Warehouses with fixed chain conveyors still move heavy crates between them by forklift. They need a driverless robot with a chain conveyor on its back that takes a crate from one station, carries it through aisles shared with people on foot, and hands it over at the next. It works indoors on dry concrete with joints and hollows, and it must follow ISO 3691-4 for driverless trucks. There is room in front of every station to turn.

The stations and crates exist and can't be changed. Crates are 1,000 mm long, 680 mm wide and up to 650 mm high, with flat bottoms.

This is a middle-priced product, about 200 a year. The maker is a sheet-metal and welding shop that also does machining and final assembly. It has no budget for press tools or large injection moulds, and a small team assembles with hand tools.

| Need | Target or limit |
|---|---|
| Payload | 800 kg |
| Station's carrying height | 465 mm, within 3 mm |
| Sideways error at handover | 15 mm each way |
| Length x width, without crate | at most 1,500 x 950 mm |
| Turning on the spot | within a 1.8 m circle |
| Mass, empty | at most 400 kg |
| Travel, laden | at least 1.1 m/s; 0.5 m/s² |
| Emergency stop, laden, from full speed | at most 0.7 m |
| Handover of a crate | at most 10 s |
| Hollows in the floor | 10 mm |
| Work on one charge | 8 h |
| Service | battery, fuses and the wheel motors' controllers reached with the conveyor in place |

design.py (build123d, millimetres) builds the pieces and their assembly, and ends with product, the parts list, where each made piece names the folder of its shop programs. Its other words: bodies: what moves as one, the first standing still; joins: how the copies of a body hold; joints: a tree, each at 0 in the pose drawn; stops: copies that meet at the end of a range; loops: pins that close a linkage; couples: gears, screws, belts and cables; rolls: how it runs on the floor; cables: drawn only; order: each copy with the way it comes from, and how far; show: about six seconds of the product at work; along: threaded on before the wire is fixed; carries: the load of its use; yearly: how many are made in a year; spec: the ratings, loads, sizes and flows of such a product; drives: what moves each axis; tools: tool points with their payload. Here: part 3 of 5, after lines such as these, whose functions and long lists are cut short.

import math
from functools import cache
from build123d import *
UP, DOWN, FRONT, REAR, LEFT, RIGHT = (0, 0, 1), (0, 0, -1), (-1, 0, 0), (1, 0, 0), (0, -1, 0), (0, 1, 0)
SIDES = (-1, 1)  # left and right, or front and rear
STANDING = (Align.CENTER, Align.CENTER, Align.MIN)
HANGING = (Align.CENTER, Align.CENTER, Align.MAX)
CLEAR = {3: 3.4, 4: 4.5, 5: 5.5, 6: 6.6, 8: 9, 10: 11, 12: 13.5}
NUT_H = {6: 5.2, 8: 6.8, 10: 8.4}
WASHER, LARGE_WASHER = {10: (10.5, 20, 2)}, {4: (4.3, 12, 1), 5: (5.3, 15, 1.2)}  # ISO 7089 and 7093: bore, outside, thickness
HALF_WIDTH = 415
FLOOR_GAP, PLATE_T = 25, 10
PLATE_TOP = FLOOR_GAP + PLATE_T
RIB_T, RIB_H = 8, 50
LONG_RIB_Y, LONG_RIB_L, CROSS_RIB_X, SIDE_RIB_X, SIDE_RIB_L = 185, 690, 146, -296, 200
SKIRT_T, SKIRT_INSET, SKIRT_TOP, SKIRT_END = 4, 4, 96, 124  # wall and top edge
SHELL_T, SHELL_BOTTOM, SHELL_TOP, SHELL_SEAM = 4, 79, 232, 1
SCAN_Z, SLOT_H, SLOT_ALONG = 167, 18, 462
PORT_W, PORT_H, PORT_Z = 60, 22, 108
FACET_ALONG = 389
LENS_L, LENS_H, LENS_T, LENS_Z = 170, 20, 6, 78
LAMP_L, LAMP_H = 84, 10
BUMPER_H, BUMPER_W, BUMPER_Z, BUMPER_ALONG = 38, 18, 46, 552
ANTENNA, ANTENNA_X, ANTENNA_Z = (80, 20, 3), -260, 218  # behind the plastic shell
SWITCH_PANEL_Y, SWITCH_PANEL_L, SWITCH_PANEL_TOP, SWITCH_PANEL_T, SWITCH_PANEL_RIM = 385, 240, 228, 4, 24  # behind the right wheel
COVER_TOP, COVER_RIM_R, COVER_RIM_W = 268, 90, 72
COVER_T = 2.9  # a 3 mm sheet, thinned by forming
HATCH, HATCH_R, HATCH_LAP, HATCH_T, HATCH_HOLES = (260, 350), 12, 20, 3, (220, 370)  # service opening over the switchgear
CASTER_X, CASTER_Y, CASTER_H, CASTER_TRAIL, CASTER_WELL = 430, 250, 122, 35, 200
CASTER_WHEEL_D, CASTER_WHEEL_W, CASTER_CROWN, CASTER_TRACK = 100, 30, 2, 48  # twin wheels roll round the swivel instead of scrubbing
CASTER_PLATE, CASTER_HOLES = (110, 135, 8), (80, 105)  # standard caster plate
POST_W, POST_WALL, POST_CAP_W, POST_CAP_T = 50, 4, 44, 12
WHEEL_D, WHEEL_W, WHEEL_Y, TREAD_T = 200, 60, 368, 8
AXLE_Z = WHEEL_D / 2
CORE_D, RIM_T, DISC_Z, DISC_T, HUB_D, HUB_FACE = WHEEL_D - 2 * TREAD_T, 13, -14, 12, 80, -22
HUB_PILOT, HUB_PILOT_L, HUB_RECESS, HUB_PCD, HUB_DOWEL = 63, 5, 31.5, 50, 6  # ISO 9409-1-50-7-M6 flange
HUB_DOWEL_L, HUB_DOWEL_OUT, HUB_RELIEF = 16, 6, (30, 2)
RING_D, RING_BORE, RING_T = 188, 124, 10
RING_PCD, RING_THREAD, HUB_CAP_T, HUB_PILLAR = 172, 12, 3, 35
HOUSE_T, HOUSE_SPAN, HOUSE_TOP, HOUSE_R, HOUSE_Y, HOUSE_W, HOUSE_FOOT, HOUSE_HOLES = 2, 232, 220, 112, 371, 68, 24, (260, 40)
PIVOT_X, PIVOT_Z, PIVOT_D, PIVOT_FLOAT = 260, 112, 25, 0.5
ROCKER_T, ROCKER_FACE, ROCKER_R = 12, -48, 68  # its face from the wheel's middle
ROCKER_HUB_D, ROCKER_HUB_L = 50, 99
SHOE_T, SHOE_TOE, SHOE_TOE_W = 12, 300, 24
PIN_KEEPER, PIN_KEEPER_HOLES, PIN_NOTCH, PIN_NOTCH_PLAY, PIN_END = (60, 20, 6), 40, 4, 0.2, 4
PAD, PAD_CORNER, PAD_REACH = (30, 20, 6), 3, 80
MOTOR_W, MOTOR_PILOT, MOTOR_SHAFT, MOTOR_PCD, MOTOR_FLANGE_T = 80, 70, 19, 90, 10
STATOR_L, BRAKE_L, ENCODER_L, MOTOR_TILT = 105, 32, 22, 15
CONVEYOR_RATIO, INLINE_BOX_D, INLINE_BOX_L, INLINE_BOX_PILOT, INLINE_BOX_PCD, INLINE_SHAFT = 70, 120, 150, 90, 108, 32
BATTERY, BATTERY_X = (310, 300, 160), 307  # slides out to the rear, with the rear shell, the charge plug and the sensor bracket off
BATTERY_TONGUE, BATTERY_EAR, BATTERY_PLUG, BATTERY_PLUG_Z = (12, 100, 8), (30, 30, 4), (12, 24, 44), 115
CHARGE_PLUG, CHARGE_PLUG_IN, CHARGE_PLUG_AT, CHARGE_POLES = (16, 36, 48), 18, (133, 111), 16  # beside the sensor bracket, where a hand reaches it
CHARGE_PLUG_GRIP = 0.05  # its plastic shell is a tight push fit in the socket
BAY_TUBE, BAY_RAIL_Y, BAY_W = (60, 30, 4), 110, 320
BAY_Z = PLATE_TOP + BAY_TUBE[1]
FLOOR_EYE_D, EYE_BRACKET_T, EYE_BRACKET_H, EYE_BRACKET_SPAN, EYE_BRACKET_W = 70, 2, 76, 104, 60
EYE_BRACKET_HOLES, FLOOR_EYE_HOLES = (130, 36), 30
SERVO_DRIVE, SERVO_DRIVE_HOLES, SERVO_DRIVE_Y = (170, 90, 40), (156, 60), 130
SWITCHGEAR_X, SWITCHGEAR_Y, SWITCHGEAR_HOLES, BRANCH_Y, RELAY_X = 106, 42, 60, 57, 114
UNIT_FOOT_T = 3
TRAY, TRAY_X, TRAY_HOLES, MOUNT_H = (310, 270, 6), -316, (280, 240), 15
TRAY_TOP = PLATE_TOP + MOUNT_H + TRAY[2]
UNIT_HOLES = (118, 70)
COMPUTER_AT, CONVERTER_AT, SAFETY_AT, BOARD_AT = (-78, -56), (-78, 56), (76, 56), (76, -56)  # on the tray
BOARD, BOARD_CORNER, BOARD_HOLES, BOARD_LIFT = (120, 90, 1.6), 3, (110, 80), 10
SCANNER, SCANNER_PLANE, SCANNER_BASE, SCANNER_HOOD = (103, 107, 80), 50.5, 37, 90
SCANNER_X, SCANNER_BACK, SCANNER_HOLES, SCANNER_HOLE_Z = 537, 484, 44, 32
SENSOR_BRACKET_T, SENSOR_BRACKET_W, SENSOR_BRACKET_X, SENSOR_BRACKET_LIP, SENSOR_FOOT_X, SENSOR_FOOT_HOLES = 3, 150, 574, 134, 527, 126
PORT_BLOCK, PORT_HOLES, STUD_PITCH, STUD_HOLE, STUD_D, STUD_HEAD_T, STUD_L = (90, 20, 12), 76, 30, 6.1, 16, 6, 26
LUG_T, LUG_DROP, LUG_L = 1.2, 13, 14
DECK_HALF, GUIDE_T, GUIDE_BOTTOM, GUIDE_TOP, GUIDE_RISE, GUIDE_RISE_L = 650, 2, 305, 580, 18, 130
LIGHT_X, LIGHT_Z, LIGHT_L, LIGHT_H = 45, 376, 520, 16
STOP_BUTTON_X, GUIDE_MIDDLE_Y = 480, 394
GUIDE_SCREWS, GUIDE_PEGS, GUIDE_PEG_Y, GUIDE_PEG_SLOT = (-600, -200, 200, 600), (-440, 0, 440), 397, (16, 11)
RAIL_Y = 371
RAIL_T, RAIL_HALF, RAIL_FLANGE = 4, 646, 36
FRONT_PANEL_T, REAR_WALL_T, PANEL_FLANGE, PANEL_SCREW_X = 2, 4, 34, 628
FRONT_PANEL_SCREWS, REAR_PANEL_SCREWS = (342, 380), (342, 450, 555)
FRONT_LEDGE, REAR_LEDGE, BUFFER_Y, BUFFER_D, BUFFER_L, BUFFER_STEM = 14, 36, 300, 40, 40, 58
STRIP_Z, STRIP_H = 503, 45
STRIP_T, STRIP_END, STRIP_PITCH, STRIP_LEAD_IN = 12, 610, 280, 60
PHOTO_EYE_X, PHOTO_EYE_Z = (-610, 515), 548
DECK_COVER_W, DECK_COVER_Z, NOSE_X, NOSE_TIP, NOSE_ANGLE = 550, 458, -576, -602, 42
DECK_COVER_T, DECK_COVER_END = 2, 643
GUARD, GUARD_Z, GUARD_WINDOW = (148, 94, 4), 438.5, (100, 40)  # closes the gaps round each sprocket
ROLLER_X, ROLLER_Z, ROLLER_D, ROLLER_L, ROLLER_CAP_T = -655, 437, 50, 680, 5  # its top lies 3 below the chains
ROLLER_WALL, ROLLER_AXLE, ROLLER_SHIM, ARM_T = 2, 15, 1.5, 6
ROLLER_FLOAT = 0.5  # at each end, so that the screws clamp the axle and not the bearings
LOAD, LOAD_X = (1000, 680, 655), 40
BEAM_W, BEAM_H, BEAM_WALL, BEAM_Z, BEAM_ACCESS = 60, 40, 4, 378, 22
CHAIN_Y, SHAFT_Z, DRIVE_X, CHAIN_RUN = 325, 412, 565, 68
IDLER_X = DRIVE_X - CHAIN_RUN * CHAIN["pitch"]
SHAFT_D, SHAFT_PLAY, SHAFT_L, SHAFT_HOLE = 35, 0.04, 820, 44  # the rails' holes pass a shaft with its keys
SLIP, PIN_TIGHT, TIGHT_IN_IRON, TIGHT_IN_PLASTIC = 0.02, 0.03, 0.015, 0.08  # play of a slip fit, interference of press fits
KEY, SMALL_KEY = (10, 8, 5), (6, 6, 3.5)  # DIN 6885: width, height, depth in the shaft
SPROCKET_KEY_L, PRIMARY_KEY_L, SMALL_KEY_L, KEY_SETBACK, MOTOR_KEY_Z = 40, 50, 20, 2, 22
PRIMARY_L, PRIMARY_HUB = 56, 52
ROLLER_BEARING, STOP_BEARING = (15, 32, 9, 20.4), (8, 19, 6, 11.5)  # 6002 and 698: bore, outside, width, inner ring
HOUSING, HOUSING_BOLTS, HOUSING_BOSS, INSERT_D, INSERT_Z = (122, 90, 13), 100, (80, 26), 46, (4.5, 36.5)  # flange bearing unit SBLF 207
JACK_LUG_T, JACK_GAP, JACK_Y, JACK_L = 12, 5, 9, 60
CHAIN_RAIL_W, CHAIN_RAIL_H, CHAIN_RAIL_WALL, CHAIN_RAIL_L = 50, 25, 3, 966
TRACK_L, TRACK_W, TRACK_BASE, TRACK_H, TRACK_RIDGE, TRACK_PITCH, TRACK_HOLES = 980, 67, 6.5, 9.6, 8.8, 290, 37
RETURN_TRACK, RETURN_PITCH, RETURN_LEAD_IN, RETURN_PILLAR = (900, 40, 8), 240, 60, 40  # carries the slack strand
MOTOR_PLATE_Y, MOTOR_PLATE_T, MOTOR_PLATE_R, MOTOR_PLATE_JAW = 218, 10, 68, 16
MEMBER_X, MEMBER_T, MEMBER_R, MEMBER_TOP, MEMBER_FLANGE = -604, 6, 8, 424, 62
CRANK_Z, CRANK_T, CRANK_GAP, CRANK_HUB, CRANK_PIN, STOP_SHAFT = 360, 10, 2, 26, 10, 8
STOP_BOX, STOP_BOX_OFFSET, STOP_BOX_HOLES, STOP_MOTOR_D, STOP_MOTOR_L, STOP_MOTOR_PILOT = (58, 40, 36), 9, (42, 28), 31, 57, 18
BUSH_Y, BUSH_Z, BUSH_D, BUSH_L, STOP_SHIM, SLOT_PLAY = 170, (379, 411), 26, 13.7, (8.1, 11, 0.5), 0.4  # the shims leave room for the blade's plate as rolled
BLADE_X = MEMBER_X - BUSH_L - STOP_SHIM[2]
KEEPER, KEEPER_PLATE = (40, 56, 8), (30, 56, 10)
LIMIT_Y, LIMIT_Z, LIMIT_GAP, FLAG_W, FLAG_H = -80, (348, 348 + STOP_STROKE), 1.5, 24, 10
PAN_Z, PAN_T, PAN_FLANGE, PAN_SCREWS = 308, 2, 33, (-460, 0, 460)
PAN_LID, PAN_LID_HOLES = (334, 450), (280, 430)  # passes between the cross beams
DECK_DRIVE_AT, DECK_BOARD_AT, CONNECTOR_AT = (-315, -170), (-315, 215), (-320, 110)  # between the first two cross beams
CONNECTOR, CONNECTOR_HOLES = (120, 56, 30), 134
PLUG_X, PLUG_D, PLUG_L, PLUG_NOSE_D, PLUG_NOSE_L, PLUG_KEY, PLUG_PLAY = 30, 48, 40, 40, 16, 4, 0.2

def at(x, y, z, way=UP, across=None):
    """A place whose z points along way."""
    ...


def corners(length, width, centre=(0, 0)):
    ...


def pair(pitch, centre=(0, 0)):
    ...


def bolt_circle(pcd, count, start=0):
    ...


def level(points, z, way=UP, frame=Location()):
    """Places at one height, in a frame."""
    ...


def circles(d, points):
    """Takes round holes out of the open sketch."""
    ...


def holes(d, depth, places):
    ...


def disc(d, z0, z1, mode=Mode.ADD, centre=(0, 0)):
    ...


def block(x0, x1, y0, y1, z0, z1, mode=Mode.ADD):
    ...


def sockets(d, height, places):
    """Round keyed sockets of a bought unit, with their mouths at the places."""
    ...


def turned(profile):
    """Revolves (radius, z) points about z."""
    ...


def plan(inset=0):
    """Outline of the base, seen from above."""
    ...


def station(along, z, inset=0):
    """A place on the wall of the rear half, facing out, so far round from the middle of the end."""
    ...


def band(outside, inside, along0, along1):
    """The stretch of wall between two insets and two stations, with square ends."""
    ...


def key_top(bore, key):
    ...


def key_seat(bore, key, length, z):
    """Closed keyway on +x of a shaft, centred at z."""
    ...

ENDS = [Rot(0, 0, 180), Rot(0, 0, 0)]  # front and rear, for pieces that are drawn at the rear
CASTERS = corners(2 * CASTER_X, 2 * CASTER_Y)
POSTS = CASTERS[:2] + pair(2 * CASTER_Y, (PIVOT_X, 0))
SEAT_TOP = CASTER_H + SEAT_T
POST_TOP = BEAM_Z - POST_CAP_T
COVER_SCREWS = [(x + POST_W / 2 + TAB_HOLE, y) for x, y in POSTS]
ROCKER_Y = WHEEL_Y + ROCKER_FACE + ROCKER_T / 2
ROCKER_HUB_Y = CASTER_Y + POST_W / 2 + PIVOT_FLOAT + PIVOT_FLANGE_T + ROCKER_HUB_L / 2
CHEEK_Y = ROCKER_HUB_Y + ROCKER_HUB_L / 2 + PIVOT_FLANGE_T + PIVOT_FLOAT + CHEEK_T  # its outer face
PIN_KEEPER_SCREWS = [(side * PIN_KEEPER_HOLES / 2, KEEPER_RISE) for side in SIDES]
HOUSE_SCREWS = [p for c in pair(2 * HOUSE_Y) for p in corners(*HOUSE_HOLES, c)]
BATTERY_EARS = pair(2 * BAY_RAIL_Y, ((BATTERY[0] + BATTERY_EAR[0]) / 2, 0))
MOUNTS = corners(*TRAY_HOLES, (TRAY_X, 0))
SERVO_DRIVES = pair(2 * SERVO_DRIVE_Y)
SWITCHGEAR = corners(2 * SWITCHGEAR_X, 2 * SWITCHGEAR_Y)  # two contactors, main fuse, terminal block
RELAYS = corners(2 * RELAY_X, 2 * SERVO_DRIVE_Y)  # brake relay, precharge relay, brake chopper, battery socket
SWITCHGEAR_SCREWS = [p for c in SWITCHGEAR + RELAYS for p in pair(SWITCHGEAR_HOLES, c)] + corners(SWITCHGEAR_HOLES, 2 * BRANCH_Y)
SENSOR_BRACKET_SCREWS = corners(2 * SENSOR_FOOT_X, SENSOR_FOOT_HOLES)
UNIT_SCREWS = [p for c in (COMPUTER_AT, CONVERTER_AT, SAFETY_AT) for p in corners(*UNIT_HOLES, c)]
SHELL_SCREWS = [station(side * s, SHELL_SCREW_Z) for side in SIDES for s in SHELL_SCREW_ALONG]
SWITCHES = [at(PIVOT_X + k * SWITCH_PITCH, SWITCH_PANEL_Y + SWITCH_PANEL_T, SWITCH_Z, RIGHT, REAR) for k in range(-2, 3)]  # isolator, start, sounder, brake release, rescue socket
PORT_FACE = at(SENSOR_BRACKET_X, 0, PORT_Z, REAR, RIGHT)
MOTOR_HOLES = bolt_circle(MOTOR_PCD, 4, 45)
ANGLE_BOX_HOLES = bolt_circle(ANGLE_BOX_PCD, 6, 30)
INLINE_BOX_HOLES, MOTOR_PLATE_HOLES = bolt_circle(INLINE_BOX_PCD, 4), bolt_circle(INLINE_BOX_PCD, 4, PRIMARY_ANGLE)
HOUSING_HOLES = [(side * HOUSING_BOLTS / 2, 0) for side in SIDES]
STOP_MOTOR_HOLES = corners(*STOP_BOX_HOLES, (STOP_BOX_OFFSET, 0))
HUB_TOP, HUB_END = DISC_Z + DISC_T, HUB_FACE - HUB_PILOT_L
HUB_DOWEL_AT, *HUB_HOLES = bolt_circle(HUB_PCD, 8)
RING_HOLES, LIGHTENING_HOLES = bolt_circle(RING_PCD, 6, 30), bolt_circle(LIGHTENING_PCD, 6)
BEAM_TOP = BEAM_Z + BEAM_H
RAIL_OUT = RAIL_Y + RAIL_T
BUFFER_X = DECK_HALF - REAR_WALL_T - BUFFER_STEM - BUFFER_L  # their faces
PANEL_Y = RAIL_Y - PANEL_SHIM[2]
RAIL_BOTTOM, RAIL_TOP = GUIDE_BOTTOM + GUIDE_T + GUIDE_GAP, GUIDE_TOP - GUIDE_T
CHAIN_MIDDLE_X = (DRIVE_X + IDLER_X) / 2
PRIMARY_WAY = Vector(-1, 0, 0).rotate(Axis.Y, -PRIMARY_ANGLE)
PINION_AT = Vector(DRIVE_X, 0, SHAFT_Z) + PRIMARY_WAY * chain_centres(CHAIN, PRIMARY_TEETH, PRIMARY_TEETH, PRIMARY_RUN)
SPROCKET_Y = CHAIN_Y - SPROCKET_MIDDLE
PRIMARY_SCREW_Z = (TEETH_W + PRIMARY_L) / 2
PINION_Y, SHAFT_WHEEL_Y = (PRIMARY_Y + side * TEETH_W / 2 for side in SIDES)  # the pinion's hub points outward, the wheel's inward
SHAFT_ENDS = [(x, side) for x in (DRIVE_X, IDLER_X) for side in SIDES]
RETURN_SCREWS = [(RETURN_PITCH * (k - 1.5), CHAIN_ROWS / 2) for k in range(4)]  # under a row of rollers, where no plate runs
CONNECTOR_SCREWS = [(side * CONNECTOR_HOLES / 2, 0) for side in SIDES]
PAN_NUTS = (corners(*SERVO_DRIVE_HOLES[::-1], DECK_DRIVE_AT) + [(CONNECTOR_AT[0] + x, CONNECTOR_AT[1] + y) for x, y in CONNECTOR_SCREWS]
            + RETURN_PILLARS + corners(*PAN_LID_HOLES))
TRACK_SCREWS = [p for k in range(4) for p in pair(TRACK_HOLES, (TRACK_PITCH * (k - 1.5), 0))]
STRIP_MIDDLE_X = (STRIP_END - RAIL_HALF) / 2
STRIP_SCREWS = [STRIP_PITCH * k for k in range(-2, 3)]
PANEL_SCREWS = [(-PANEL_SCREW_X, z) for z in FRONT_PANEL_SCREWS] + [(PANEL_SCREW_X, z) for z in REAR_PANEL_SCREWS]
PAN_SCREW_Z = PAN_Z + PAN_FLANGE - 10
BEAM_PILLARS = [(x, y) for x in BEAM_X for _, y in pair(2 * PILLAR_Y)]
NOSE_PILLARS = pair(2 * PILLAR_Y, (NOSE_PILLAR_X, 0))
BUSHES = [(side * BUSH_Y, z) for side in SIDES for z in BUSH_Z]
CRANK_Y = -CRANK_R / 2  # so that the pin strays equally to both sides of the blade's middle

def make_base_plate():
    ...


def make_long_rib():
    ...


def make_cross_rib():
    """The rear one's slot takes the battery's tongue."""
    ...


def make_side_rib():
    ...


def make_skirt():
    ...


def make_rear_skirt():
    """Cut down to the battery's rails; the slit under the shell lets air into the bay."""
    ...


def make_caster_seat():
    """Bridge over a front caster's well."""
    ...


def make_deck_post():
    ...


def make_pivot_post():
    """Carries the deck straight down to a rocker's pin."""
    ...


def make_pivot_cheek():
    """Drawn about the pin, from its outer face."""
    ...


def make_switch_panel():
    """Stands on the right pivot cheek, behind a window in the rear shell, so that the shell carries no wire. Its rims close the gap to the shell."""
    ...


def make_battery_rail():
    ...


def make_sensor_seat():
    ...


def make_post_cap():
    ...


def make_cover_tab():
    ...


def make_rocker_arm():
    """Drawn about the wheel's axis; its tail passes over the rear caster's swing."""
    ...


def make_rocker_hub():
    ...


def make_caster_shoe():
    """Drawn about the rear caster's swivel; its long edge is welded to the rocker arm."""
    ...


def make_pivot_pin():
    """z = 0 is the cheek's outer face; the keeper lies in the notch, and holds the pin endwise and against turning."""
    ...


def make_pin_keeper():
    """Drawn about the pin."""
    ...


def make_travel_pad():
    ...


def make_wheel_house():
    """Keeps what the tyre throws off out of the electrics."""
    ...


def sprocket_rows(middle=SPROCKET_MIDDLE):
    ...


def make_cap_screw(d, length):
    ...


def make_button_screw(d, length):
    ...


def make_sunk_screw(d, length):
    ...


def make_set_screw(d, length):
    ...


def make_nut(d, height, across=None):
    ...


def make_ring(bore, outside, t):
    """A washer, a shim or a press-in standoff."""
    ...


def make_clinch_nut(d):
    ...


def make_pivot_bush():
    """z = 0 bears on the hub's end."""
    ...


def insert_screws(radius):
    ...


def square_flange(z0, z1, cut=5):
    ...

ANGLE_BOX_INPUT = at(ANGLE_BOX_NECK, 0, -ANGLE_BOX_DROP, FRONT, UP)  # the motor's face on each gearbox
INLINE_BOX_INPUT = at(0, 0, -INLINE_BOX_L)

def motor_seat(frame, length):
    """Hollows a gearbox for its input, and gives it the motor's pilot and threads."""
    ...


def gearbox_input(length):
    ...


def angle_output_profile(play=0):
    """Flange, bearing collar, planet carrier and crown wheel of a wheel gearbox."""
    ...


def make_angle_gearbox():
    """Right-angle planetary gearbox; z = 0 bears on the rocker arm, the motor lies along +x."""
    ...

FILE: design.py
def make_angle_gearbox_output():
    face = HUB_FACE - ROCKER_FACE
    with BuildPart() as output:
        turned([*angle_output_profile(), (0, face)])
        holes(HUB_RECESS, 6, [at(0, 0, face)])
        holes(6, 14, level(HUB_HOLES, face))
        holes(HUB_DOWEL + SLIP, HUB_DOWEL_OUT + 1, level([HUB_DOWEL_AT], face))
    return output.part


def inline_output_profile(play=0):
    return [(0, 45 - INLINE_BOX_L - play), (48 + play, 45 - INLINE_BOX_L - play), (48 + play, -22 + play), (20 + play, -22 + play), (20 + play, MOTOR_PLATE_T)]


def make_inline_gearbox():
    """Two-stage planetary gearbox; z = 0 bears on the motor plate."""
    with BuildPart() as case:
        disc(INLINE_BOX_D, 25 - INLINE_BOX_L, 0)
        extrude(*square_flange(-INLINE_BOX_L, 25 - INLINE_BOX_L, 3))
        disc(INLINE_BOX_PILOT, 0, MOTOR_PLATE_T)
        holes(8, 18, level(INLINE_BOX_HOLES, 0))
        motor_seat(INLINE_BOX_INPUT, 60)
        with BuildSketch(Plane.XZ):
            Polygon(*inline_output_profile(0.05), (0, MOTOR_PLATE_T), align=None)
        revolve(axis=Axis.Z, mode=Mode.SUBTRACT)
    return case.part


def make_inline_gearbox_input():
    return gearbox_input(60)


def make_inline_gearbox_output():
    r, seat = INLINE_SHAFT / 2, PINION_Y - MOTOR_PLATE_Y
    with BuildPart() as output:
        turned([*inline_output_profile()[:-1], (20, seat), (r, seat), (r, seat + PRIMARY_L - 0.5), (r - 0.5, seat + PRIMARY_L), (0, seat + PRIMARY_L)])
        disc(26.4, -INLINE_BOX_L, 60.2 - INLINE_BOX_L, Mode.SUBTRACT)
        key_seat(INLINE_SHAFT, KEY, PRIMARY_KEY_L, seat + PRIMARY_L / 2)
    return output.part


STOP_MOTOR_SOCKET = (STOP_BOX_OFFSET + STOP_BOX[0] / 2 + STOP_MOTOR_L + 6, 0, -STOP_BOX[2] / 2)


def make_stop_motor():
    """Worm gear motor; z = 0 bears on the front member, and the motor lies along +x."""
    with BuildPart() as case:
        with BuildSketch():
            with Locations((STOP_BOX_OFFSET, 0)):
                RectangleRounded(STOP_BOX[0], STOP_BOX[1], 3)
        extrude(amount=-STOP_BOX[2])
        disc(STOP_MOTOR_PILOT, 0, 3)
        sockets(STOP_MOTOR_D, STOP_MOTOR_L, [at(*STOP_MOTOR_SOCKET, REAR) * Pos(0, 0, -6)])
        sockets(10, 6, [at(*STOP_MOTOR_SOCKET, REAR)])
        disc(STOP_SHAFT + 0.1, -10, 3, Mode.SUBTRACT)
        disc(24.1, -20.05, -9.95, Mode.SUBTRACT)
        holes(4, 9, level(STOP_MOTOR_HOLES, 0))
    return case.part


def make_stop_motor_shaft():
    end = MEMBER_T + CRANK_GAP + CRANK_T
    with BuildPart() as shaft:
        disc(24, -20, -10)
        disc(STOP_SHAFT, -10, end)
        block(STOP_SHAFT / 2 - 1, STOP_SHAFT, -STOP_SHAFT, STOP_SHAFT, 5, end, Mode.SUBTRACT)
    return shaft.part


RACE_D, RACE_Z, CASTER_AXLE = 104, CASTER_H - 12, 20


def make_caster_plate():
    length, width, t = CASTER_PLATE
    with BuildPart() as plate:
        with BuildSketch(Plane.XY.offset(CASTER_H)):
            RectangleRounded(length, width, 10)
            circles(CLEAR[8], corners(*CASTER_HOLES))
        extrude(amount=-t)
        disc(RACE_D, RACE_Z, CASTER_H - t)
        disc(40, RACE_Z - 3, RACE_Z)
        disc(70, RACE_Z - 6, RACE_Z - 3)
    return plate.part


def make_caster_fork():
    """Lower race, and one leg between the two wheels."""
    x, z, crown = CASTER_TRAIL, CASTER_WHEEL_D / 2, RACE_Z - 8
    with BuildPart() as fork:
        disc(RACE_D, crown, RACE_Z - 0.02)
        disc(40.1, RACE_Z - 3, RACE_Z, Mode.SUBTRACT)
        disc(70.1, RACE_Z - 6.05, RACE_Z - 2.95, Mode.SUBTRACT)
        with BuildSketch(Plane.XZ) as leg:
            Polygon((-40, crown), (x - 16, z - 20), (x + 20, z - 20), (48, crown), align=None)
            fillet(leg.vertices().group_by(Axis.Y)[0], 14)
        extrude(amount=(CASTER_TRACK - CASTER_WHEEL_W) / 2 - 0.2, both=True)
        with Locations(at(x, 0, z, RIGHT)):
            Cylinder(CASTER_AXLE / 2, CASTER_TRACK + CASTER_WHEEL_W)
        for side in SIDES:
            sockets(30, 3, [at(x, side * ((CASTER_TRACK + CASTER_WHEEL_W) / 2 + 0.2), z, (0, side, 0))])
    return fork.part


def make_caster_wheel():
    """Crowned tread; the hub is sunk for the axle's nut."""
    r, half = CASTER_WHEEL_D / 2, CASTER_WHEEL_W / 2
    with BuildPart() as wheel:
        with BuildSketch(Plane.XZ):
            with BuildLine():
                ThreePointArc((r - CASTER_CROWN, -half), (r, 0), (r - CASTER_CROWN, half))
                Polyline((r - CASTER_CROWN, half), (0, half), (0, -half), (r - CASTER_CROWN, -half))
            make_face()
        revolve(axis=Axis.Z)
        disc(CASTER_AXLE + 0.06, -half, half, Mode.SUBTRACT)
        disc(34, half - 3, half, Mode.SUBTRACT)
    return wheel.part


# ---------------------------------------------------------------- bought electrics

SOCKET_H = 8
SOCKET_GRID = [(x, y) for y in (-22, 22) for x in (-40, -20, 0, 20, 40)]  # on top of a control unit
SAFETY_SOCKETS = {name: (17 * (k - 2.5), y) for y, row in (
    (-26, ("computer", "front bumper", "left encoder", "left drive", "contactor 1", "brake relay")),
    (0, ("front scanner", "rear scanner", "start", "rear bumper", "right drive", "contactor 2")),
    (26, ("supply", "right encoder", "deck supply", "deck safety", "precharge"))) for k, name in enumerate(row)}
DRIVE_SOCKETS = dict(supply=(-52, -24), sto=(-20, -24), motor=(52, 24), encoder=(52, -24), can_in=(-20, 24), can_out=(-52, 24))
BLOCK_SOCKETS = dict(left=(-7, -12), plus=(-21, -12), chopper=(7, -12), converter=(21, -12), deck=(-21, 12), right=(-7, 12), minus=(21, 12))
BRAKE_RELAY_SOCKETS = dict(left=(-11, -12), release=(11, -12), control=(-11, 12), right=(11, 12))
CONNECTOR_SOCKETS = dict(stop=(-14, -16), supply=(-32, -16), sto=(-50, -16), brake=(-14, 16), can=(-32, 16), board=(-50, 16))
BOARD_PLUGS = [(17 * (k - 2.5), side * 37) for side in SIDES for k in range(6)]
COMPUTER_H, CONVERTER_H, SAFETY_H, FUSE_H, BRANCH_H, BLOCK_H, CONTACTOR_H, STUD_GAP = 52, 40, 64, 32, 18, 40, 60, 28
RELAY_H, CHOPPER_H, BATTERY_SOCKET_H = 44, 80, 106
POLES_AND_COIL = [*pair(STUD_GAP), (-14, 0)]
CHARGE_SOCKET = at(BATTERY[0] / 2, CHARGE_PLUG_AT[0], CHARGE_PLUG_AT[1] - BAY_Z, REAR, RIGHT)
FLOOR_EYE_H, ISOLATOR_L, BUTTON_L, PHOTO_EYE_L, LIMIT_L = 58, 46, 44, 28, 40


def make_battery():
    """Its tongue and drawer plug engage as it is pushed home; two screws through its ears hold it there."""
    length, width, height = BATTERY
    with BuildPart() as pack:
        Box(length, width, height, align=STANDING)
        fillet(pack.edges().filter_by(Axis.Z), 6)
        fillet(pack.edges().group_by(Axis.Z)[-1], 4)
        with Locations((-(length + BATTERY_TONGUE[0]) / 2, 0)):
            Box(*BATTERY_TONGUE, align=STANDING)
        chamfer(pack.faces().sort_by(Axis.X)[0].edges(), 2)
        with Locations(*BATTERY_EARS):
            Box(*BATTERY_EAR, align=STANDING)
        holes(CLEAR[6], BATTERY_EAR[2], level(BATTERY_EARS, BATTERY_EAR[2]))
        with Locations((-length / 2, SERVO_DRIVE_Y, BATTERY_PLUG_Z - BAY_Z)):
            Box(*[size + 1 for size in BATTERY_PLUG], align=(Align.MIN, Align.CENTER, Align.CENTER), mode=Mode.SUBTRACT)
        block(length / 2 - 20, length / 2, -55, 55, 90, 118, Mode.SUBTRACT)  # hand grip
        with Locations(CHARGE_SOCKET):
            Box(CHARGE_PLUG[0], CHARGE_PLUG[1], CHARGE_PLUG_IN, align=HANGING, mode=Mode.SUBTRACT)
    return pack.part


def make_charge_plug():
    """z = 0 is the battery's face; its flanks are grooved for the fingers."""
    width, height, length = CHARGE_PLUG
    with BuildPart() as plug:
        with Locations((0, 0, -CHARGE_PLUG_IN)):
            Box(width, height + CHARGE_PLUG_GRIP, length, align=STANDING)
        chamfer(plug.faces().sort_by(Axis.Z)[0].edges(), 1)
        with Locations(*[(0, y, z) for _, y in pair(height) for z in (10, 16, 22)]):
            Box(width, 3, 3, mode=Mode.SUBTRACT)
    return plug.part

def footed_unit(length, width, height, body, fixings, screw, plugs, plug_d=13, fins=0):
    """A housed unit on a drilled foot, with its sockets on top and perhaps cooling fins in its flanks."""
    with BuildPart() as unit:
        with BuildSketch():
            RectangleRounded(length, width, 4)
            circles(CLEAR[screw], fixings)
        extrude(amount=UNIT_FOOT_T)
        with BuildSketch():
            RectangleRounded(*body, 5)
        extrude(amount=height)
        if fins:
            with Locations(*[(0, y, height * (k + 1) / (fins + 1)) for _, y in pair(width) for k in range(fins)]):
                Box(body[0] - 16, 12, 3, mode=Mode.SUBTRACT)
        sockets(plug_d, SOCKET_H, level(plugs, height + SOCKET_H))
    return unit.part


def make_servo_drive():
    return footed_unit(*SERVO_DRIVE, (SERVO_DRIVE[0] - 30, SERVO_DRIVE[1]), corners(*SERVO_DRIVE_HOLES), 4, DRIVE_SOCKETS.values(), 16, fins=4)


def control_unit(height, plugs, fins):
    length, width = UNIT_HOLES[0] + 12, UNIT_HOLES[1] + 14
    return footed_unit(length, width, height, (length - 26, width), corners(*UNIT_HOLES), 4, plugs, fins=fins)


def make_computer():
    return control_unit(COMPUTER_H, SOCKET_GRID[:8], 6)


def make_converter():
    return control_unit(CONVERTER_H, SOCKET_GRID[:8:2], 4)


def make_safety_controller():
    return control_unit(SAFETY_H, SAFETY_SOCKETS.values(), 0)


def make_main_fuse():
    return footed_unit(30, SWITCHGEAR_HOLES + 14, FUSE_H, (30, 46), pair(SWITCHGEAR_HOLES), 5, pair(STUD_GAP))


def make_branch_fuse():
    return footed_unit(22, SWITCHGEAR_HOLES + 14, BRANCH_H, (22, 46), pair(SWITCHGEAR_HOLES), 5, pair(STUD_GAP), 8)


def make_precharge_resistor():
    return footed_unit(30, SWITCHGEAR_HOLES + 14, BRANCH_H, (18, 48), pair(SWITCHGEAR_HOLES), 5, pair(STUD_GAP), 6)


def make_terminal_block():
    return footed_unit(60, SWITCHGEAR_HOLES + 14, BLOCK_H, (60, 46), pair(SWITCHGEAR_HOLES), 5, BLOCK_SOCKETS.values(), 12)


def switch_unit(height, plugs, plug_d=12):
    return footed_unit(44, SWITCHGEAR_HOLES + 14, height, (44, 46), pair(SWITCHGEAR_HOLES), 5, plugs, plug_d)


def make_contactor():
    return switch_unit(CONTACTOR_H, POLES_AND_COIL)


def make_precharge_relay():
    return switch_unit(RELAY_H, POLES_AND_COIL, 8)


def make_brake_relay():
    return switch_unit(RELAY_H, BRAKE_RELAY_SOCKETS.values())


def make_brake_chopper():
    with BuildPart() as chopper:
        add(switch_unit(CHOPPER_H, [(0, 0)], 16))
        with Locations(*[(side * 22, 7 * k, UNIT_FOOT_T) for side in SIDES for k in range(-2, 3)]):
            Box(16, 4, CHOPPER_H, align=STANDING, mode=Mode.SUBTRACT)
    return chopper.part


def make_battery_socket():
    """Its nose reaches over the cross rib into the battery."""
    length, width, height = BATTERY_PLUG
    z = BATTERY_PLUG_Z - PLATE_TOP
    with BuildPart() as socket:
        add(switch_unit(BATTERY_SOCKET_H, POLES_AND_COIL))
        block(0, BATTERY_X - BATTERY[0] / 2 + length - RELAY_X, -width / 2, width / 2, z - height / 2, z + height / 2)
        chamfer(socket.faces().sort_by(Axis.X)[-1].edges(), 3)
    return socket.part


def plug_nose(play=0):
    """Keyed, and hanging from z = 0."""
    with BuildPart() as nose:
        disc(PLUG_NOSE_D + play, -PLUG_NOSE_L - play, 0)
        chamfer(nose.edges().sort_by(Axis.Z)[0], 1)
        with Locations((PLUG_NOSE_D / 2, 0)):
            Box(PLUG_KEY + play, PLUG_KEY + play, PLUG_NOSE_L - 2 + play, align=HANGING)
    return nose.part


def make_deck_connector():
    """The socket stands on the belly pan with its mouth up, beside the outlets of the deck's cables."""
    length, width, height = CONNECTOR
    with BuildPart() as connector:
        add(footed_unit(CONNECTOR_HOLES + 14, width, height, (length, width), CONNECTOR_SCREWS, 4, CONNECTOR_SOCKETS.values()))
        add(Pos(PLUG_X, 0, height) * plug_nose(PLUG_PLAY), mode=Mode.SUBTRACT)
    return connector.part


def make_deck_plug():
    """Ends the base's harness. It comes up through top cover and belly pan, and is pushed home and latched from above with the deck seated."""
    with BuildPart() as plug:
        disc(PLUG_D, 0, PLUG_L)
        chamfer(plug.edges().sort_by(Axis.Z)[-1], 3)
        add(plug_nose())
    return plug.part


def make_floor_camera():
    """Hangs from z = 0 and looks down through its ring light."""
    with BuildPart() as camera:
        Box(44, 44, 40, align=HANGING)
        disc(26, -FLOOR_EYE_H, -40)
        turned([(13, -44), (33, -44), (33, -FLOOR_EYE_H), (19, -FLOOR_EYE_H), (19, -50), (13, -50)])
        sockets(12, SOCKET_H, [at(0, 0, SOCKET_H)])
        holes(4, 8, level(pair(FLOOR_EYE_HOLES), 0))
    return camera.part


SCANNER_SOCKET = (SCANNER_BACK - SCANNER_X + 14, 0, SCANNER_PLANE + SOCKET_H)
SCANNER_THREADS = [at(SCANNER_BACK - SCANNER_X, y, SCANNER_HOLE_Z, FRONT) for _, y in pair(SCANNER_HOLES)]


def make_scanner():
    """Hangs with its base up and its hood down; z = 0 is the scan plane."""
    depth, width, height = SCANNER
    neck, low, r = SCANNER_PLANE - SCANNER_BASE, SCANNER_PLANE - height, SCANNER_HOOD / 2
    with BuildPart() as scanner:
        with BuildSketch(Plane.XY.offset(neck)) as outline:
            with Locations((SCANNER_BACK - SCANNER_X, 0)):
                Rectangle(depth, width, align=(Align.MIN, Align.CENTER))
            fillet(outline.vertices().group_by(Axis.X)[-1], r)
        extrude(amount=SCANNER_BASE)
        turned([(0, low), (r - 10, low), (r - 7, low + 3), (r, neck), (0, neck)])
        sockets(12, SOCKET_H, [at(*SCANNER_SOCKET)])
        holes(5, 9, SCANNER_THREADS)
    return scanner.part


def make_obstacle_camera():
    length, width, t = PORT_BLOCK
    with BuildPart() as camera:
        Box(length, width, t, align=STANDING)
        with BuildSketch(Plane.XY.offset(t)):
            RectangleRounded(PORT_W - 4, width - 2, 4)
        extrude(amount=6)
        holes(11, 1.5, level([(side * 16, 0) for side in SIDES], t + 6))
        sockets(12, SOCKET_H, [at(0, 0, -SOCKET_H, DOWN)])
        holes(4, 11, level([(side * PORT_HOLES / 2, 0) for side in SIDES], 0, DOWN))
    return camera.part


def make_headlight():
    with BuildPart() as lamp:
        Box(LAMP_L, LAMP_H + 8, 10, align=HANGING)
        Box(LAMP_L - 9, LAMP_H - 1, SKIRT_T - 1, align=STANDING)
        sockets(7, 6, [at(0, LAMP_H / 2 + 10, -6, RIGHT)])
    return lamp.part


def make_light_strip():
    with BuildPart() as strip:
        Box(LIGHT_L + 16, LIGHT_H + 10, 8, align=HANGING)
        with BuildSketch():
            SlotOverall(LIGHT_L - 0.6, LIGHT_H - 0.6)
        extrude(amount=GUIDE_T + 1)
        sockets(6, 6, [at(-LIGHT_L / 2 - 14, 0, -4.5, FRONT)])
    return strip.part


def make_bumper():
    outside = SKIRT_INSET - BUMPER_W
    with BuildPart() as edge:
        extrude(band(outside, SKIRT_INSET, -BUMPER_ALONG, BUMPER_ALONG), BUMPER_H / 2, both=True)
        nose = plan(outside).wire()
        fillet([e for e in edge.edges() if abs(e.center().Z) > BUMPER_H / 2 - 0.1 and nose.distance_to((e.center().X, e.center().Y, 0)) < 0.1], 8)
        extrude(band(outside - 2, outside + 2, -BUMPER_ALONG - 2, BUMPER_ALONG + 2), 1.5, both=True, mode=Mode.SUBTRACT)
    return edge.part


def make_stop_button():
    with BuildPart() as button:
        turned([(0, -BUTTON_L), (11, -BUTTON_L), (11, 0), (14.5, 0), (14.5, 4), (10, 5), (10, 9), (15, 10), (15, 15), (12.5, 18.5), (6, 20), (0, 20)])
        sockets(12, SOCKET_H, [at(0, 0, -BUTTON_L - SOCKET_H, DOWN)])
    return button.part


def make_start_button():
    with BuildPart() as button:
        turned([(0, -BUTTON_L), (11, -BUTTON_L), (11, 0), (13, 0), (12, 2), (9, 2), (9, 3), (0, 3)])
    return button.part


def make_brake_release():
    with BuildPart() as switch:
        add(make_start_button())
        block(-1, 1, -4, 4, -6, 3, Mode.SUBTRACT)  # keyhole
    return switch.part


def make_rescue_socket():
    with BuildPart() as socket:
        add(make_start_button())
        holes(4, 12, level(pair(8), 3))
    return socket.part


def make_sounder():
    with BuildPart() as sounder:
        add(make_start_button())
        holes(2.5, 3, level([(0, 0), *bolt_circle(11, 6)], 3))
    return sounder.part


def make_isolator():
    with BuildPart() as switch:
        disc(44, -ISOLATOR_L, -SWITCH_PANEL_T)
        disc(22, -SWITCH_PANEL_T, 7)
        block(-3, 3, -9, 9, 7, 18)
        sockets(12, SOCKET_H, level(pair(22), -ISOLATOR_L - SOCKET_H, DOWN))
    return switch.part


def make_antenna():
    with BuildPart() as antenna:
        Box(*ANTENNA, align=STANDING)
        sockets(6, 6, [at(0, 0, ANTENNA[2] + 6)])
    return antenna.part


@cache
def make_barrel_sensor(d, length):
    """Its sensing face is z = 0."""
    with BuildPart() as sensor:
        disc(d, -length, 0)
        chamfer(sensor.edges().filter_by(GeomType.CIRCLE), 0.6)
    return sensor.part


def make_display_load():
    with BuildPart() as load:
        Box(*LOAD, align=STANDING)
    return load.part


# ---------------------------------------------------------------- where the copies stand

def out(side):
    return 0, side, 0


def on(frames, points, z, way=UP):
    return [place for frame in frames for place in level(points, z, way, frame)]


MOTOR_WAY = Vector(FRONT).rotate(Axis.Y, MOTOR_TILT)
AXLES = [at(0, side * WHEEL_Y, AXLE_Z, out(side), REAR) for side in SIDES]
ROCKERS = [at(0, side * ROCKER_Y, AXLE_Z, LEFT, REAR) for side in SIDES]
PIVOTS = [at(PIVOT_X, side * ROCKER_HUB_Y, PIVOT_Z, out(side)) for side in SIDES]
PIVOT_BUSHES = [place * at(0, 0, end * ROCKER_HUB_L / 2, (0, 0, end)) for place in PIVOTS for end in SIDES]
CHEEKS = [at(PIVOT_X, side * CHEEK_Y, PIVOT_Z, out(side), (-side, 0, 0)) for side in SIDES]
ANGLE_BOXES = [at(0, side * (WHEEL_Y + ROCKER_FACE), AXLE_Z, out(side), MOTOR_WAY) for side in SIDES]
INLINE_BOX = at(PINION_AT.X, MOTOR_PLATE_Y, PINION_AT.Z, RIGHT, PRIMARY_WAY)
MOTOR_PLATE = at(PINION_AT.X, MOTOR_PLATE_Y + MOTOR_PLATE_T, PINION_AT.Z, LEFT, REAR)
PINION = INLINE_BOX * Pos(0, 0, PINION_Y - MOTOR_PLATE_Y)
MOTORS = [at(*(box * ANGLE_BOX_INPUT).position, -MOTOR_WAY, out(-side)) for box, side in zip(ANGLE_BOXES, SIDES)] + [INLINE_BOX * INLINE_BOX_INPUT]
CASTER_PLACES = level(CASTERS, 0)
CASTER_WHEELS = [place * at(CASTER_TRAIL, side * CASTER_TRACK / 2, CASTER_WHEEL_D / 2, out(side)) for place in CASTER_PLACES for side in SIDES]
TRAY_PLACE = Pos(TRAY_X, 0, TRAY_TOP)
COMPUTER, CONVERTER, SAFETY = (TRAY_PLACE * Pos(*p) for p in (COMPUTER_AT, CONVERTER_AT, SAFETY_AT))
BOARDS = [TRAY_PLACE * Pos(*BOARD_AT, BOARD_LIFT), Pos(*DECK_BOARD_AT, PAN_Z + PAN_T + BOARD_LIFT)]
DRIVES = [at(x, y, PLATE_TOP, UP, FRONT) for x, y in SERVO_DRIVES] + [at(*DECK_DRIVE_AT, PAN_Z + PAN_T, UP, LEFT)]
CONTACTOR_1, CONTACTOR_2, FUSE, TERMINAL_BLOCK = level(SWITCHGEAR, PLATE_TOP)
BRANCH_FUSE, PRECHARGE = (at(0, side * BRANCH_Y, PLATE_TOP, UP, RIGHT) for side in SIDES)
BRAKE_RELAY, PRECHARGE_RELAY, CHOPPER, BATTERY_SOCKET = level(RELAYS, PLATE_TOP)
DECK_CONNECTOR = Pos(*CONNECTOR_AT, PAN_Z + PAN_T)
DECK_PLUG = DECK_CONNECTOR * Pos(PLUG_X, 0, CONNECTOR[2])
BATTERY_PLACE = Pos(BATTERY_X, 0, BAY_Z)
FLOOR_CAMERA = Pos(0, 0, PLATE_TOP + EYE_BRACKET_H)
SCANNERS = [end * Pos(SCANNER_X, 0, SCAN_Z) for end in ENDS]
PORTS = [end * PORT_FACE for end in ENDS]
STUDS = level([(side * STUD_PITCH / 2, 0) for side in SIDES], PORT_BLOCK[2], frame=PORTS[1])
LUGS = [at(SENSOR_BRACKET_X - NUT_H[6], y, PORT_Z, FRONT, RIGHT) for _, y in pair(STUD_PITCH)]
CORNERS = [end * Rot(90 - 90 * side, 0, 0) for end in ENDS for side in SIDES]
HEADLIGHTS = [end * station(side * FACET_ALONG, LENS_Z, SKIRT_INSET + SKIRT_T) for end in ENDS for side in SIDES]
SHAFTS = [at(x, 0, SHAFT_Z, RIGHT, UP) for x in (DRIVE_X, IDLER_X)]
SPROCKETS = [at(x, side * SPROCKET_Y, SHAFT_Z, out(side), UP) for x, side in SHAFT_ENDS]
HOUSINGS = [at(x, side * RAIL_OUT, SHAFT_Z, out(side), UP) for x, side in SHAFT_ENDS]
GUARDS = [at(x, side * RAIL_Y, GUARD_Z + GUARD[2] / 2, (0, 0, -side * x), (-x, 0, 0)) for x, side in SHAFT_ENDS]
SHAFT_WHEEL = at(DRIVE_X, SHAFT_WHEEL_Y, SHAFT_Z, LEFT, UP)
RETURN_TRACKS = [at(CHAIN_MIDDLE_X, side * CHAIN_Y, PAN_Z + PAN_T + RETURN_PILLAR, UP, (side, 0, 0)) for side in SIDES]
TRACKS = [at(CHAIN_MIDDLE_X, side * CHAIN_Y, BEAM_TOP + CHAIN_RAIL_H, UP, (side, 0, 0)) for side in SIDES]
STRIPS = [at(STRIP_MIDDLE_X, side * RAIL_Y, STRIP_Z, out(-side), REAR) for side in SIDES]
ROLLER_ENDS = [at(ROLLER_X, side * ROLLER_L / 2, ROLLER_Z, out(side)) for side in SIDES]
STOP_MOTOR = at(MEMBER_X + MEMBER_T, CRANK_Y, CRANK_Z, FRONT, RIGHT)
CRANK = at(MEMBER_X - CRANK_GAP - CRANK_T, CRANK_Y, CRANK_Z, REAR, DOWN)
BUSH_PLACES = [at(MEMBER_X, y, z, FRONT) for y, z in BUSHES]
LIMIT_SWITCHES = [at(BLADE_X + LIMIT_GAP, LIMIT_Y, z, FRONT) for z in LIMIT_Z]
PHOTO_EYES = [at(x, side * (RAIL_Y - 6), PHOTO_EYE_Z, out(-side)) for side in SIDES for x in PHOTO_EYE_X]
STOP_BUTTONS = [at(side * STOP_BUTTON_X, side * GUIDE_MIDDLE_Y, GUIDE_TOP) for side in SIDES]
LIGHT_STRIPS = [at(LIGHT_X, side * (HALF_WIDTH - GUIDE_T), LIGHT_Z, out(side), REAR) for side in SIDES]
ANTENNAS = [at(ANTENNA_X, side * (HALF_WIDTH - SHELL_T), ANTENNA_Z, out(-side), REAR) for side in SIDES]
BUFFERS = [at(BUFFER_X, y, STRIP_Z, REAR) for _, y in pair(2 * BUFFER_Y)]
STOP_ROLLERS = on(BUSH_PLACES, [(0, 0)], BUSH_L + STOP_SHIM[2])
KEEPER_STAND = BUSH_L + STOP_BEARING[2] + 2 * STOP_SHIM[2]
SHELL_WASHERS = [end * place for end in ENDS for place in SHELL_SCREWS]
HOUSING_WASHERS = on(HOUSINGS, HOUSING_HOLES, HOUSING[2])
SIDE_SCREWS = PANEL_SCREWS + [(x, PAN_SCREW_Z) for x in PAN_SCREWS]
SIDE_SHEETS = [FRONT_PANEL_T] * len(FRONT_PANEL_SCREWS) + [REAR_WALL_T] * len(REAR_PANEL_SCREWS) + [PAN_T] * len(PAN_SCREWS)
SHIM_WAYS = [REAR] * len(FRONT_PANEL_SCREWS) + [FRONT] * len(REAR_PANEL_SCREWS) + [UP] * len(PAN_SCREWS)  # each is pushed in from outside
PANEL_SHIMS = [at(x, side * PANEL_Y, z, out(side), way) for (x, z), way in zip(SIDE_SCREWS, SHIM_WAYS) for side in SIDES]
JACK_WAYS = [-math.copysign(1, x) for x, _ in SHAFT_ENDS]  # each jack screw bears on a housing from the middle of the deck
JACKS = [at(x + way * HOUSING[1] / 2, side * (RAIL_OUT + JACK_Y), SHAFT_Z, (way, 0, 0), (0, 0, -side * way)) for (x, side), way in zip(SHAFT_ENDS, JACK_WAYS)]


def over_key(frame, bore, key, z, length):
    return frame * at(key_top(bore, key) + length, 0, z, REAR)


# Screws and nuts by name: the standard part and its places. Threads in metal get medium thread-locking compound.
FASTENERS = {
    "Caster screw": ("ISO4762 M8x18", on(CASTER_PLACES, corners(*CASTER_HOLES), CASTER_H - CASTER_PLATE[2], DOWN)),
    "Keeper screw": ("ISO4762 M6x16", on(CHEEKS, PIN_KEEPER_SCREWS, PIN_KEEPER[2])),
    "Wheel house screw": ("ISO4762 M5x10", level(HOUSE_SCREWS, PLATE_TOP + HOUSE_T)),
    "Gearbox screw": ("ISO4762 M6x20", on(ANGLE_BOXES, ANGLE_BOX_HOLES, ROCKER_T)),
    "Conveyor gearbox screw": ("ISO4762 M8x25", on([INLINE_BOX], INLINE_BOX_HOLES, MOTOR_PLATE_T)),
    "Motor screw": ("ISO4762 M6x20", on(MOTORS, MOTOR_HOLES, -MOTOR_FLANGE_T, DOWN)),
    "Wheel screw": ("ISO4762 M6x30", on(AXLES, HUB_HOLES, HUB_TOP)),
    "Hub cap screw": ("ISO7380 M6x12", on(AXLES, [(0, 0)], HUB_TOP + HUB_PILLAR + HUB_CAP_T)),
    "Wheel cover screw": ("ISO10642 M4x20", on(AXLES, RING_HOLES, WHEEL_W / 2 + RING_T)),
    "Camera screw": ("ISO4762 M4x8", on([FLOOR_CAMERA], pair(FLOOR_EYE_HOLES), EYE_BRACKET_T)),
    "Camera bracket screw": ("ISO4762 M5x10", level(corners(*EYE_BRACKET_HOLES), PLATE_TOP + EYE_BRACKET_T)),
    "Drive screw": ("ISO4762 M4x10", on(DRIVES, corners(*SERVO_DRIVE_HOLES), UNIT_FOOT_T)),
    "Switchgear screw": ("ISO4762 M5x12", level(SWITCHGEAR_SCREWS, PLATE_TOP + UNIT_FOOT_T)),
    "Tray screw": ("ISO4762 M6x12", level(MOUNTS, TRAY_TOP)),
    "Unit screw": ("ISO4762 M4x10", on([TRAY_PLACE], UNIT_SCREWS, UNIT_FOOT_T)),
    "Board screw": ("ISO4762 M3x8", on(BOARDS, corners(*BOARD_HOLES), BOARD[2])),
    "Battery screw": ("ISO4762 M6x12", on([BATTERY_PLACE], BATTERY_EARS, BATTERY_EAR[2])),
    "Scanner screw": ("ISO4762 M5x10", [scanner * place * Pos(0, 0, SENSOR_BRACKET_T) for scanner in SCANNERS for place in SCANNER_THREADS]),
    "Port screw": ("ISO4762 M4x12", on(PORTS, [(side * PORT_HOLES / 2, 0) for side in SIDES], -SENSOR_BRACKET_T, DOWN)),
    "Sensor bracket screw": ("ISO4762 M5x10", level(SENSOR_BRACKET_SCREWS, BAY_Z + SENSOR_BRACKET_T)),
    "Shell screw": ("ISO7380 M4x10", on(SHELL_WASHERS, [(0, 0)], LARGE_WASHER[4][2])),
    "Top cover screw": ("ISO7380 M5x10", level(COVER_SCREWS, COVER_TOP + LARGE_WASHER[5][2])),
    "Hatch screw": ("ISO7380 M4x10", level(corners(*HATCH_HOLES), COVER_TOP + HATCH_T) + level(corners(*PAN_LID_HOLES), PAN_Z + 2 * PAN_T)),
    "Deck bolt": ("ISO4762 M12x20", level(POSTS, BEAM_Z + BEAM_WALL)),
    "Track screw": ("ISO10642 M3x10", on(TRACKS, TRACK_SCREWS, TRACK_BASE)),
    "Return track screw": ("ISO10642 M4x16", on(RETURN_TRACKS, RETURN_SCREWS, RETURN_TRACK[2])),
    "Connector screw": ("ISO4762 M4x10", on([DECK_CONNECTOR], CONNECTOR_SCREWS, UNIT_FOOT_T)),
    "Sprocket set screw": ("ISO4026 M6x6", [over_key(place, SHAFT_D, KEY, sprocket_rows()[0][0] / 2, 6) for place in SPROCKETS]
                           + [over_key(SHAFT_WHEEL, SHAFT_D, KEY, PRIMARY_SCREW_Z, 6), over_key(PINION, INLINE_SHAFT, KEY, PRIMARY_SCREW_Z, 6)]),
    "Bearing set screw": ("ISO4026 M6x6", [housing * place for housing in HOUSINGS for place in insert_screws((SHAFT_D - SHAFT_PLAY) / 2 + 6)]),
    "Housing washer": ("ISO7089 M10", HOUSING_WASHERS),
    "Housing screw": ("ISO4762 M10x30", on(HOUSING_WASHERS, [(0, 0)], WASHER[10][2])),
    "Jack screw": (f"ISO4026 M8x{JACK_L}", on(JACKS, [(0, 0)], JACK_L)),
    "Jack nut": ("ISO4035 M8", on(JACKS, [(0, 0)], JACK_GAP + JACK_LUG_T)),
    "Stop motor screw": ("ISO10642 M4x12", on([STOP_MOTOR], STOP_MOTOR_HOLES, MEMBER_T)),
    "Crank set screw": ("ISO4026 M4x8", [CRANK * at(0, STOP_SHAFT / 2 - 1 + 8, CRANK_T / 2, RIGHT)]),
    "Bush screw": ("ISO7380 M8x45", on(BUSH_PLACES, [(0, 0)], KEEPER_STAND + KEEPER[2])),
    "Roller screw": ("ISO7380 M8x20", on(ROLLER_ENDS, [(0, 0)], ROLLER_SHIM + ROLLER_FLOAT + ARM_T)),
    "Panel screw": ("ISO4762 M5x12", [at(x, side * RAIL_OUT, z, out(side)) for x, z in SIDE_SCREWS for side in SIDES]),
    "Buffer screw": ("ISO7380 M8x70", on(BUFFERS, [(0, 0)], BUFFER_L + BUFFER_STEM + REAR_WALL_T)),
    "Strip screw": ("ISO10642 M4x16", on(STRIPS, [(x, 0) for x in STRIP_SCREWS], STRIP_T)),
    "Guide screw": ("ISO7380 M4x8", level([(x, side * GUIDE_MIDDLE_Y) for side in SIDES for x in GUIDE_SCREWS], GUIDE_TOP)),
    "Guide hook screw": ("ISO4762 M6x8", level([(x, side * GUIDE_PEG_Y) for side in SIDES for x in GUIDE_PEGS], RAIL_BOTTOM, DOWN)),
    "Deck cover screw": ("ISO7380 M4x8", level(NOSE_PILLARS + BEAM_PILLARS, DECK_COVER_Z + DECK_COVER_T)),
    "Stud nut": ("ISO4032 M6", on(LUGS, [(0, 0)], -NUT_H[6]) + on(LUGS, [(0, 0)], LUG_T)),  # the lug lies between two nuts, so that the plastic carries no contact force
    "Limit switch nut": ("ISO4035 M8x1", [at(MEMBER_X + MEMBER_T, LIMIT_Y, z, REAR) for z in LIMIT_Z]),
    "Load sensor nut": ("ISO4035 M12x1", on(PHOTO_EYES, [(0, 0)], -6 - RAIL_T, DOWN)),
    "Panel nut": ("CLINCH M5", [at(x, side * (PANEL_Y - t), z, out(-side)) for (x, z), t in zip(SIDE_SCREWS, SIDE_SHEETS) for side in SIDES]),
    "Pan nut": ("CLINCH M4", level(PAN_NUTS, PAN_Z, DOWN)),
}
SWITCH_NUTS = on(STOP_BUTTONS, [(0, 0)], -GUIDE_T, DOWN) + SWITCHES[:1] + on(SWITCHES[1:], [(0, 0)], -SWITCH_PANEL_T, DOWN)

def fasteners(name):
    """All copies of one of them."""
    part, places = FASTENERS[name]
    standard, size = part.split(" M")
    d, *length = map(int, size.split("x"))
    screws = {"ISO4762": make_cap_screw, "ISO7380": make_button_screw, "ISO10642": make_sunk_screw, "ISO4026": make_set_screw}
    if standard in screws:
        piece = screws[standard](d, *length)
    elif standard == "ISO7089":
        piece = make_ring(*WASHER[d])
    else:
        piece = make_clinch_nut(d) if standard == "CLINCH" else make_nut(d, NUT_H[d] if standard == "ISO4032" else d / 2)
    return copies(piece, places)


def copies(piece, places):
    return [place * piece for place in places]


if __name__ == "__main__":
    assembly = Compound(children=[
        Pos(0, 0, FLOOR_GAP) * make_base_plate(),  # Base plate-1
        *copies(make_long_rib(), level(pair(2 * LONG_RIB_Y), PLATE_TOP)),  # Long rib
        *copies(make_cross_rib(), [at(end * CROSS_RIB_X, 0, PLATE_TOP, UP, RIGHT) for end in SIDES]),  # Cross rib
        *copies(make_side_rib(), [at(SIDE_RIB_X, side * (LONG_RIB_Y + RIB_T / 2 + SIDE_RIB_L / 2), PLATE_TOP, UP, out(side)) for side in SIDES]),  # Side rib
        ENDS[0] * make_skirt(),  # Skirt-1
        ENDS[1] * make_rear_skirt(),  # Rear skirt-1
        *copies(make_battery_rail(), level(pair(2 * BAY_RAIL_Y, (BATTERY_X + BATTERY_EAR[0] / 2, 0)), (PLATE_TOP + BAY_Z) / 2)),  # Battery rail
        *copies(make_sensor_seat(), [at(end * SENSOR_FOOT_X, 0, (PLATE_TOP + BAY_Z) / 2, UP, RIGHT) for end in SIDES]),  # Sensor seat
        *copies(make_caster_seat(), level(CASTERS[:2], PLATE_TOP)),  # Caster seat
        *copies(make_deck_post(), level(POSTS[:2], (SEAT_TOP + POST_TOP) / 2)),  # Deck post
        *copies(make_pivot_post(), level(POSTS[2:], (PLATE_TOP + POST_TOP) / 2)),  # Pivot post
        *copies(make_pivot_cheek(), CHEEKS),  # Pivot cheek
        Location() * make_switch_panel(),  # Switch panel-1
        *copies(make_post_cap(), level(POSTS, POST_TOP)),  # Post cap
        *copies(make_cover_tab(), [Pos(x + POST_W / 2, y, COVER_TOP - COVER_T) for x, y in POSTS]),  # Cover tab
        *copies(make_caster_plate(), CASTER_PLACES),  # Caster plate
        *copies(make_caster_fork(), CASTER_PLACES),  # Caster fork
        *copies(make_caster_wheel(), CASTER_WHEELS),  # Caster wheel

        *copies(make_travel_pad(), level(corners(2 * PAD_REACH - PAD[0], 2 * ROCKER_Y, (PIVOT_X, 0)), PLATE_TOP)),  # Travel pad
        *copies(make_rocker_arm(), ROCKERS),  # Rocker arm
        *copies(make_rocker_hub(), PIVOTS),  # Rocker hub
        *copies(make_caster_shoe(), [at(CASTER_X, side * CASTER_Y, CASTER_H + SHOE_T / 2, (0, 0, side), REAR) for side in SIDES]),  # Caster shoe
        *copies(make_pivot_bush(), PIVOT_BUSHES),  # Pivot bush
        *copies(make_pivot_pin(), [place * Rot(0, 0, 90) for place in CHEEKS]),  # Pivot pin
        *copies(make_pin_keeper(), CHEEKS),  # Pin keeper
        *copies(make_wheel_house(), level(pair(2 * HOUSE_Y), PLATE_TOP)),  # Wheel house
        *copies(make_angle_gearbox(), ANGLE_BOXES),  # Wheel gearbox
